**Kick-off: male Luer lock to hose barb connector**

Makers of medical and bioprocess tubing sets need a small fitting that joins soft 1/4 inch tubing to any female Luer lock port: stopcocks, syringe filters, sampling valves. They fit the tube once. The end user then makes and breaks only the Luer joint, with gloved fingers, and throws the set away. We plan for 500,000 a year. It is a cheap disposable, so cost matters a great deal.

**Must fit**
- Female Luer sockets with a 6% taper and a mouth of 4.270 to 4.315 mm. Hubs measure up to 6.73 mm, and their lugs up to 7.83 mm across.
- ISO 80369-7 male lock end. Cone: 3.925 to 3.990 mm at the tip (up to 4.027 in semi-rigid plastics), at least 7.5 mm long, bore 2.9 mm at most, tip at least 2.1 mm beyond the collar. Thread: two starts, right hand, pitch 2.5, lead 5, root 7.9 to 8.1, crests 6.8 to 7.2, ribs up to 1.0 mm wide.
- Soft tube, 6.35 mm bore and 9.5 mm outside, with room behind the barb for a tie 5 mm wide.

**Targets**
- At most 32 mm long and 12.5 mm across, since ports sit close together on manifolds.
- At most 1 g, as it may hang from a needle hub.
- Clear passage of at least 2 mm throughout, with no pocket that fails to drain.
- 3 bar working pressure, and three times that without damage.
- A straight pull of 35 N between port and tube.
- Locks leak-tight at 150 N mm or less. The tube goes on with 60 N or less.
- Used at 4 to 50 °C with water, buffers and 70% ethanol.
- Survives ethylene oxide or gamma sterilisation. No colorant or processing aid may touch the liquid.
- The user can see liquid and air bubbles inside.

---

**What the brief turns into**

The Luer end is mostly fixed by its standard. The tube end, the passage and the way the two ends join are free. Four loads matter: 9 bar inside, 35 N along the axis, 150 N mm of twist at the collar, and the push that stretches the tube over the barb. Positions along the axis are measured from the cone's tip.

**1. One piece, with a fixed collar**

A separate spinning collar would let the tube stay still during locking. It needs a second moulding, a snap and an assembly step, which is hard to justify on a cheap disposable. I fix the collar to the cone and stem. The price is that the tube turns with the connector, by about 280 degrees from the collar's mouth to tight. The user twists the tube back about four fifths of a turn first, so that its stored twist does not undo the joint.

**2. Polypropylene**

Polycarbonate is clearer and stiffer, but it can stress-crack in alcohol, and here the cone stays squeezed and the barb loaded while 70% ethanol passes. Metal hides the liquid and, even as aluminium, would weigh over 2 g in this volume. Natural medical polypropylene resists these liquids and is translucent enough to show bubbles. It must be a radiation-stable grade, because gamma rays embrittle the ordinary kind. The mass is 0.75 g.

**3. The cone is the seal and the stop**

- The tip is 3.96 mm, held between 3.925 and 4.000, and widens by 0.06 per mm.
- The largest cone in the smallest socket seats at (4.270 − 4.000) / 0.06 = 4.5 mm. The smallest cone in the largest socket seats at (4.315 − 3.925) / 0.06 = 6.5 mm.
- Tightening by another 40 degrees adds 0.56 mm, so a port reaches about 7.1 mm. The collar's floor lies at 8.4 mm. The port never bottoms, and the wedge always closes first.

**4. A lock thread at the standard pitch**

The root is 8.0 mm and the crests 7.0 mm, with two right-hand starts and 25 degree flanks. The 6.73 mm hub clears the crests, and the 7.83 mm lugs clear the root.

The pitch is 2.5 mm and the lead 5. A shop that forms an inside thread with a pitch of at most 0.3 of its diameter would stop at 0.3 × 8.0 = 2.4 mm. That is a shop's limit, not the polymer's, and the lead of 4.8 would cost nearly all the slack beside the ribs:

- Each rib is 0.8 mm wide at its root, against the 1.0 allowed, which gives 0.2 mm of slack.
- The deepest port passes about 0.9 turn of full rib, so the drift would be 0.9 × 0.2 = 0.18 mm.

The mould therefore goes to a shop that can form 2.5 with a lead of 5, even if it charges more. The slack is then left for moulding errors.

A 0.5 mm chamfer leads the lugs in. Each rib rises to full height over roughly its first 30 degrees.

**5. One long barb, not several short ones**

Behind the 9.9 mm Luer end, the length limit leaves 22 mm. Three short barbs would fit, but every undercut between them needs split tooling, which puts seams across sealing crests. I use one barb:

- The nose is 6.2 mm with a 0.5 mm round, so it starts in the 6.35 mm bore.
- The ramp rises over 8.7 mm to a sharp 8.4 mm crest, which stretches the tube 8.4 / 6.35 = 1.32 times.
- Behind the crest a square shoulder drops to a 6.5 mm stem. It bites when the tube is pulled.
- The stem is 9.7 mm long, of which about 6 mm is straight. That takes the 5 mm tie.
- The stem flares to 6.9 mm at its root, which tightens the tube's last few millimetres. The collar's back face stops the tube.

**6. A passage that narrows behind the floor**

A straight 2.4 mm bore would leave the barb 3 mm thick at its crest, slow to cool and likely to sink at the seal. So the barb's bore is 4.8 mm at its mouth and tapers to about 4.5 mm. It cannot run on into the cone, which is only 4.46 mm across at its root. A funnel from 11.0 to 8.4 mm brings it down to a 2.4 mm waist, and the bore then opens to 2.7 mm at the tip. With the connector upright, no step in the bore holds liquid. The funnel's slope keeps about 0.95 mm of wall beside the cone's root.

**7. A collar for gloved fingers**

The collar is 11.0 mm across and 7.7 mm long. At 150 N mm the fingers must supply 150 / 5.5 = 27 N in total round the rim. Ten flutes, 0.35 mm deep and about 2.3 mm wide, give them a hold. The edges are rounded by 0.6 mm.

**How the piece leaves its mould**

At 500,000 a year, injection moulding beats turning: four impressions need 125,000 shots, or about 350 to 520 hours at 10 to 15 s each. Each feature has its own way out:

- **Thread:** pulling it off a core would stretch the 7.0 mm crests over 8.0 mm, or 14%, against steep flanks. A spindle unscrews instead, so the ribs run right into the floor. The flutes stop the piece turning with it.
- **Cone:** a polished recess in that spindle, with no seam. Its taper is its draft.
- **Collar:** an unsplit pocket, with 0.5 degrees of draft on collar and flutes.
- **Stem and shoulder:** two side slides, whose seam ends at the crest.
- **Ramp:** an unsplit insert, drawn off the end.
- **Bore:** two pins that meet at the waist, each tapering towards it.
- **Gate:** in the bottom of a flute, level with the floor, away from both seals. Its stub must stay within the flute's depth.

The inside corners at the pocket's floor, the barb's shoulder and the stem's root have 0.25 mm rounds; the ribs' roots stay sharp. The only bought part is the printed label.

**From mould to tubing set**

1. Draw off the barb insert while the slides hold the piece.
2. Unscrew the spindle, open the slides and push the piece out by the collar's mouth.
3. Clip the gate, gauge the taper, leak-test samples and bag the lot with a printed label for each piece.
4. The set maker slips a tie over the tube, and pushes the tube home while holding the collar. He then tightens the tie behind the crest, labels the tube, caps the cone and sterilises the set.

**Verdict against the brief**

| Target | Verdict |
|---|---|
| Socket fit | Met: seats at 4.5 to 6.5 mm, floor at 8.4 |
| Cone | Met for semi-rigid plastic: 3.925 to 4.000 at the tip; 8.4 long, nearly 8 between its end rounds; bore 2.7 |
| Tip beyond collar | Met as drawn: 2.2 mm, against at least 2.1. Moulding error may take only 0.1 mm, to be gauged on the first pieces |
| Thread root, crests, rib width | Met: 8.0, 7.0 and 0.8 mm |
| Thread pitch and lead | Met: 2.5 and 5. Fit to be proved on reference connectors |
| Tube and tie | Met: 6.2 mm nose, about 6 mm of straight stem |
| Length, width | Met: 28.3 and 11.0 mm |
| Mass | Met: 0.75 g |
| Passage | Width met: 2.4 mm at the waist. The bore drains upright. Lying flat, it can hold liquid about 1 mm deep behind the waist unless the tube end is lower, and the nose leaves a crevice about 0.6 mm deep against the tube; draining to be tested. By these depths "no pocket" is **missed**. Question for the buyer: can users drain the set with its tube end lowest, where both places open downwards? |
| 9 bar | Hoop stress at the nose 0.9 × 2.4 / 0.7 = 3.1 MPa, low for polypropylene; leak and burst to be tested |
| 35 N pull | To be tested. The stem sees 35 / 16.2 mm² = 2.2 MPa. Each of the two lugs, bearing along 3 mm of rib, bends its root to 17.5 × 0.29 / 0.32 mm³ = 16 MPa, and locking preload adds to that; the total must be worked out against the yield at 50 °C before release. The tube's hold on the barb is estimated at 70 N |
| Locking torque, tube push | To be tested; estimates 120 N mm and 45 N |
| 4 to 50 °C, liquids, sterilisation | Grade chosen for them; to be tested, with the lock's relaxation at 50 °C |
| No colorant or processing aid | Colorant met: natural grade. Moulding without release agent to be proved in production |
| Visible liquid | Natural, translucent material; bubbles to be tested at the collar, where the view crosses two walls |
| Cost | Not costed: the price of a piece, with its share of the unscrewing mould, has yet to be worked out |

**Weak spots**

- The cone is weak sideways. With no help from the lock, 7 N at the nose gives 7 × 22.7 / 6.9 mm³ = 23 MPa where the cone enters the socket, about 0.7 of yield. Hence the rule to hold the collar when fitting the tube. That rule does not cover a sideways tug in use, so the share that the lock carries is still to be worked out before release.
- Wide, square-edged lugs may rub at their corners. Their clearance between the ribs must be worked out before the mould is cut.
- Nothing shuts the bore, so pressure must be let off before unlocking. Whoever forgets can get 70% ethanol in the eyes at 3 bar, so each connector comes with a label, which the set maker wraps round the tube beside it: wear goggles, and let off the pressure before unlocking.

The model that follows still has both places that can hold liquid. Its release waits for the strength sums still owed on the ribs and the cone, and for the buyer's answer on draining: if users cannot keep the tube end lowest, the bore and the nose must be reshaped.

design.py (build123d, millimetres) builds the pieces and their assembly, and ends with product, the parts list, where each made piece names the folder of its shop programs. Its other words: bodies: what moves as one, the first standing still; order: each copy with the way it comes from, and how far; stands: false if it is held, hung or bolted down; yearly: how many are made in a year; spec: the ratings, loads, sizes and flows of such a product; tolerances: datums, sizes and fits that matter, by piece.

FILE: design.py
"""Male Luer lock to 1/4 inch hose barb connector: one polypropylene moulding, Luer tip at z = 0."""
from math import radians, tan

from build123d import *


MATERIAL = "PP medical"
LENGTH = 28.3
DRAFT = 0.5  # degrees a side, on the collar and in the barb's bore
ROOT_ROUND = 0.25  # inside corners

# Male Luer cone, ISO 80369-7: 3.925 to 4.027 at the tip in semi-rigid plastics
TIP_D = 3.96
TIP_LIMITS = [-0.035, 0.04]  # wedges 4.5 to 6.5 deep in ports of 4.270 to 4.315
LUER_TAPER = 0.06  # on the diameter
FLOOR_Z = 8.4  # the cone's length, from its tip to the collar's floor
TIP_ROUND = 0.2

# Collar
COLLAR_D = 11.0
MOUTH_Z = 2.2  # the tip stands 2.1 or more past the collar, ISO 80369-7
BACK_Z = 9.9
COLLAR_ROUND = 0.6
MOUTH_LAND_D = 9.4  # on the flat of the collar's mouth, which is its datum
FLUTES = 10
FLUTE_R = 3.0
FLUTE_DEPTH = 0.35

# Lock thread, ISO 80369-7: trapezoidal, right hand
THREAD_D = 8.0
THREAD_CREST_D = 7.0
PITCH = 2.5  # over 0.3 d, so the mould needs a shop that can form it
STARTS = 2
LEAD = STARTS * PITCH
FLANK = 25
# These ribs lie within the standard's widest (1.0),
# so that its lugs and its full threads both run free
RIB_WIDTH = 0.8  # at its root, which leaves a crest of 0.3 or more
RIB_START_ANGLE = 10
RUN_IN = 42  # degrees of the turn over which a rib rises out of the lead-in
LEAD_IN = 0.5  # chamfer of the collar's mouth, at 45 degrees
OVERCUT = 0.05
RIB_SUNK = LEAD_IN + 2 * OVERCUT  # into the collar's wall, past the lead-in

# Stem and barb, for tube of 6.35 (1/4 inch) bore
STEM_D = 6.5
FLARE_D = 6.9
FLARE_LENGTH = 3.5
CREST_Z = 19.6
CREST_D = 8.4
NOSE_D = 6.2
NOSE_ROUND = 0.5

# Bore
BARB_BORE = 4.8
TIP_BORE = 2.7  # 2.9 at most, ISO 80369-7
WAIST_D = 2.4  # level with the collar's floor
FUNNEL_Z = 11.0
FUNNEL_ROUND = 2.0


def slope(angle):
    return tan(radians(angle))


def make_bore():
    """The passage, which narrows from both ends to its waist."""
    funnel = (BARB_BORE / 2 - (LENGTH - FUNNEL_Z) * slope(DRAFT), FUNNEL_Z)
    with BuildPart() as bore:
        with BuildSketch(Plane.XZ) as section:
            Polygon((0, 0), (TIP_BORE / 2, 0), (WAIST_D / 2, FLOOR_Z), funnel,
                    (BARB_BORE / 2, LENGTH), (0, LENGTH), align=None)
            fillet(section.vertices().sort_by_distance(funnel)[0], FUNNEL_ROUND)
        revolve(axis=Axis.Z)
    return bore.part


def make_rib():
    """One start of the lock thread. It runs right into the floor, so that its core can unscrew."""
    foot, crest = THREAD_D / 2 + RIB_SUNK, THREAD_CREST_D / 2
    with BuildPart() as rib:
        with BuildLine() as path:
            Helix(LEAD, FLOOR_Z + RIB_WIDTH - MOUTH_Z, foot, center=(0, 0, MOUTH_Z))
        with BuildSketch(Plane.XZ):
            with Locations((foot, MOUTH_Z)):
                Trapezoid(RIB_WIDTH + 2 * RIB_SUNK * slope(FLANK), foot - crest, 90 - FLANK,
                          rotation=90, align=(Align.CENTER, Align.MIN))
        sweep(path=path.line, is_frenet=True)

        # Run-in: a flat ramp from the collar's mouth to the crest
        Box(crest - OVERCUT, foot, MOUTH_Z + PITCH / 2, rotation=(0, 0, RUN_IN),
            align=(Align.MIN, Align.MAX, Align.MIN), mode=Mode.SUBTRACT)
        split(bisect_by=Plane.XY.offset(MOUTH_Z), keep=Keep.TOP)
    return rib.part


def make_plain_body():
    """The body with its lock thread plain, at the major diameter."""
    flare_start, flare_end = (STEM_D / 2, BACK_Z + FLARE_LENGTH), (FLARE_D / 2, BACK_Z)
    back_edge = (COLLAR_D / 2, BACK_Z)
    mouth_edge = (COLLAR_D / 2 - (BACK_Z - MOUTH_Z) * slope(DRAFT), MOUTH_Z)
    lead_in = (THREAD_D / 2 + LEAD_IN, MOUTH_Z), (THREAD_D / 2, MOUTH_Z + LEAD_IN)
    wall_root = (THREAD_D / 2, FLOOR_Z)
    cone_root = ((TIP_D + LUER_TAPER * FLOOR_Z) / 2, FLOOR_Z)
    tip, nose, shoulder = (TIP_D / 2, 0), (NOSE_D / 2, LENGTH), (STEM_D / 2, CREST_Z)
    rounds = {back_edge: COLLAR_ROUND, mouth_edge: COLLAR_ROUND, tip: TIP_ROUND, nose: NOSE_ROUND,
              wall_root: ROOT_ROUND, cone_root: ROOT_ROUND, shoulder: ROOT_ROUND, flare_end: ROOT_ROUND}

    with BuildPart() as body:
        # Collar, cone, barb and stem; the barb's crest stays sharp
        with BuildSketch(Plane.XZ) as section:
            with BuildLine():
                Polyline(flare_end, back_edge, mouth_edge, *lead_in, wall_root, cone_root, tip,
                         (0, 0), (0, LENGTH), nose, (CREST_D / 2, CREST_Z), shoulder, flare_start)
                TangentArc(flare_start, flare_end, tangent=(0, -1))
            make_face()
            for corner, radius in rounds.items():
                fillet(section.vertices().sort_by_distance(corner)[0], radius)
        revolve(axis=Axis.Z)
        add(make_bore(), mode=Mode.SUBTRACT)

        # Grip flutes, leaning with the collar's draft; a land lies on the x axis
        with Locations((0, 0, BACK_Z)):
            with PolarLocations(COLLAR_D / 2 - FLUTE_DEPTH + FLUTE_R, FLUTES, start_angle=180 / FLUTES):
                Cylinder(FLUTE_R, 2 * BACK_Z, rotation=(0, DRAFT, 0), mode=Mode.SUBTRACT)
    return body.part


def make_body():
    with BuildPart() as body:
        add(make_plain_body())

        # Lock thread
        with PolarLocations(0, STARTS, start_angle=RIB_START_ANGLE):
            add(make_rib())
    return body.part


if __name__ == "__main__":
    assembly = Compound(children=[
        Location((0, 0, 0), (0, 0, 43)) * make_body(),  # Body-1
    ])

LOCK_THREAD = {"male": False, "d": THREAD_D, "pitch": PITCH, "starts": STARTS, "lead": LEAD,
               "from": [0, 0, MOUTH_Z], "to": [0, 0, FLOOR_Z]}
WORKING_BAR = 3  # the Luer leak test's level; with soft tube, a tie goes behind the crest
USE_C = [4, 50]
PULL_OFF = 70  # N, to drag the tube off the barb
TUBE_TRAVEL = LENGTH - BACK_Z
PORT_D = 4.293  # mouth of a nominal female Luer, ISO 80369-7
SEAT_TURN = round(((PORT_D - TIP_D) / LUER_TAPER - MOUTH_Z) / LEAD * 360)  # from the collar's mouth until the cone seats
LOCK_TURN = SEAT_TURN + 40  # and on to tight
COLLAR_GRIP = {"grip": "Body-1", "at": [COLLAR_D / 2, 0, (MOUTH_Z + BACK_Z) / 2], "source": "worked"}
IN_TUBE = {"mate": "hose 6.35 x 9.5", "hold": "hose", **COLLAR_GRIP}
IN_PORT = {"mate": "luer female lock", "hold": "female Luer port", **COLLAR_GRIP}

product = {
    "name": "Male Luer lock to 1/4 inch hose barb connector",
    "yearly": 500000,
    # Natural polypropylene is milky and translucent
    "pieces": {"Body": {"folder": "body", "material": MATERIAL, "finish": "clear", "threads": [LOCK_THREAD]}},
    "bodies": {"connector": ["Body-1"]},
    "order": [{"put": ["Body-1"]}],
    "stands": False,
    "tolerances": {"Body": {"datums": [[MOUTH_LAND_D / 2, 0, MOUTH_Z]],
                            "features": [{"at": [(TIP_D + LUER_TAPER * MOUTH_Z) / 2, 0, MOUTH_Z], "size": TIP_LIMITS}]}},
    "spec": {
        "size": [COLLAR_D, COLLAR_D, LENGTH],
        "grams": 0.75,
        "mates": [["Body-1", "luer male lock"], ["Body-1", "luer male"]],
        "wetted": ["Body-1"],
        "meets": ["water", "ethanol"],
        "range_c": USE_C,
        "celsius": USE_C,
        "bar": WORKING_BAR,
        "flows": [{"of": "water", "bar": WORKING_BAR, "in": [0, 0, LENGTH - 0.5], "out": [0, 0, 0.5], "bore": 2.3}],
        "loads": [{"in": "Body-1", "bar": WORKING_BAR},
                  {"on": "Body-1", "newtons": PULL_OFF, "way": [0, 0, 1], "at": [CREST_D / 2, 0, CREST_Z]}],
        "acts": [
            {"act": "lift", "mate": "bench", "from": 0, "to": 30, **COLLAR_GRIP,
             "by": ["weight"], "curve": [[0, 0.007], [30, 0.007]]},
            {"act": "hose on barb", "from": 0, "to": TUBE_TRAVEL, **IN_TUBE,
             "by": ["stretch of the hose over the barb", "friction of the hose"],
             "curve": [[0, 0], [4, 5], [LENGTH - CREST_Z, 34], [TUBE_TRAVEL - 0.5, 38], [TUBE_TRAVEL, 45]]},
            {"act": "luer lock", "from": 0, "to": LOCK_TURN, **IN_PORT,
             "by": ["friction of the lugs on the thread", "wedging of the cone in the socket"],
             "curve": [[0, 2], [SEAT_TURN, 4], [LOCK_TURN, 120]]},
            {"act": "luer lock undo", "from": LOCK_TURN, "to": 0, **IN_PORT,
             "by": ["friction of the wedged cone", "friction of the lugs on the thread"],
             "curve": [[LOCK_TURN, 85], [SEAT_TURN, 4], [0, 2]]},
            {"act": "hose off barb", "from": TUBE_TRAVEL, "to": 0, **IN_TUBE, "source": "estimate",
             "by": ["bite of the crest in the hose", "friction of the hose"],
             "curve": [[TUBE_TRAVEL, 0], [TUBE_TRAVEL - 2, PULL_OFF], [LENGTH - CREST_Z, 45], [4, 6], [0, 0]]},
        ],
    },
}
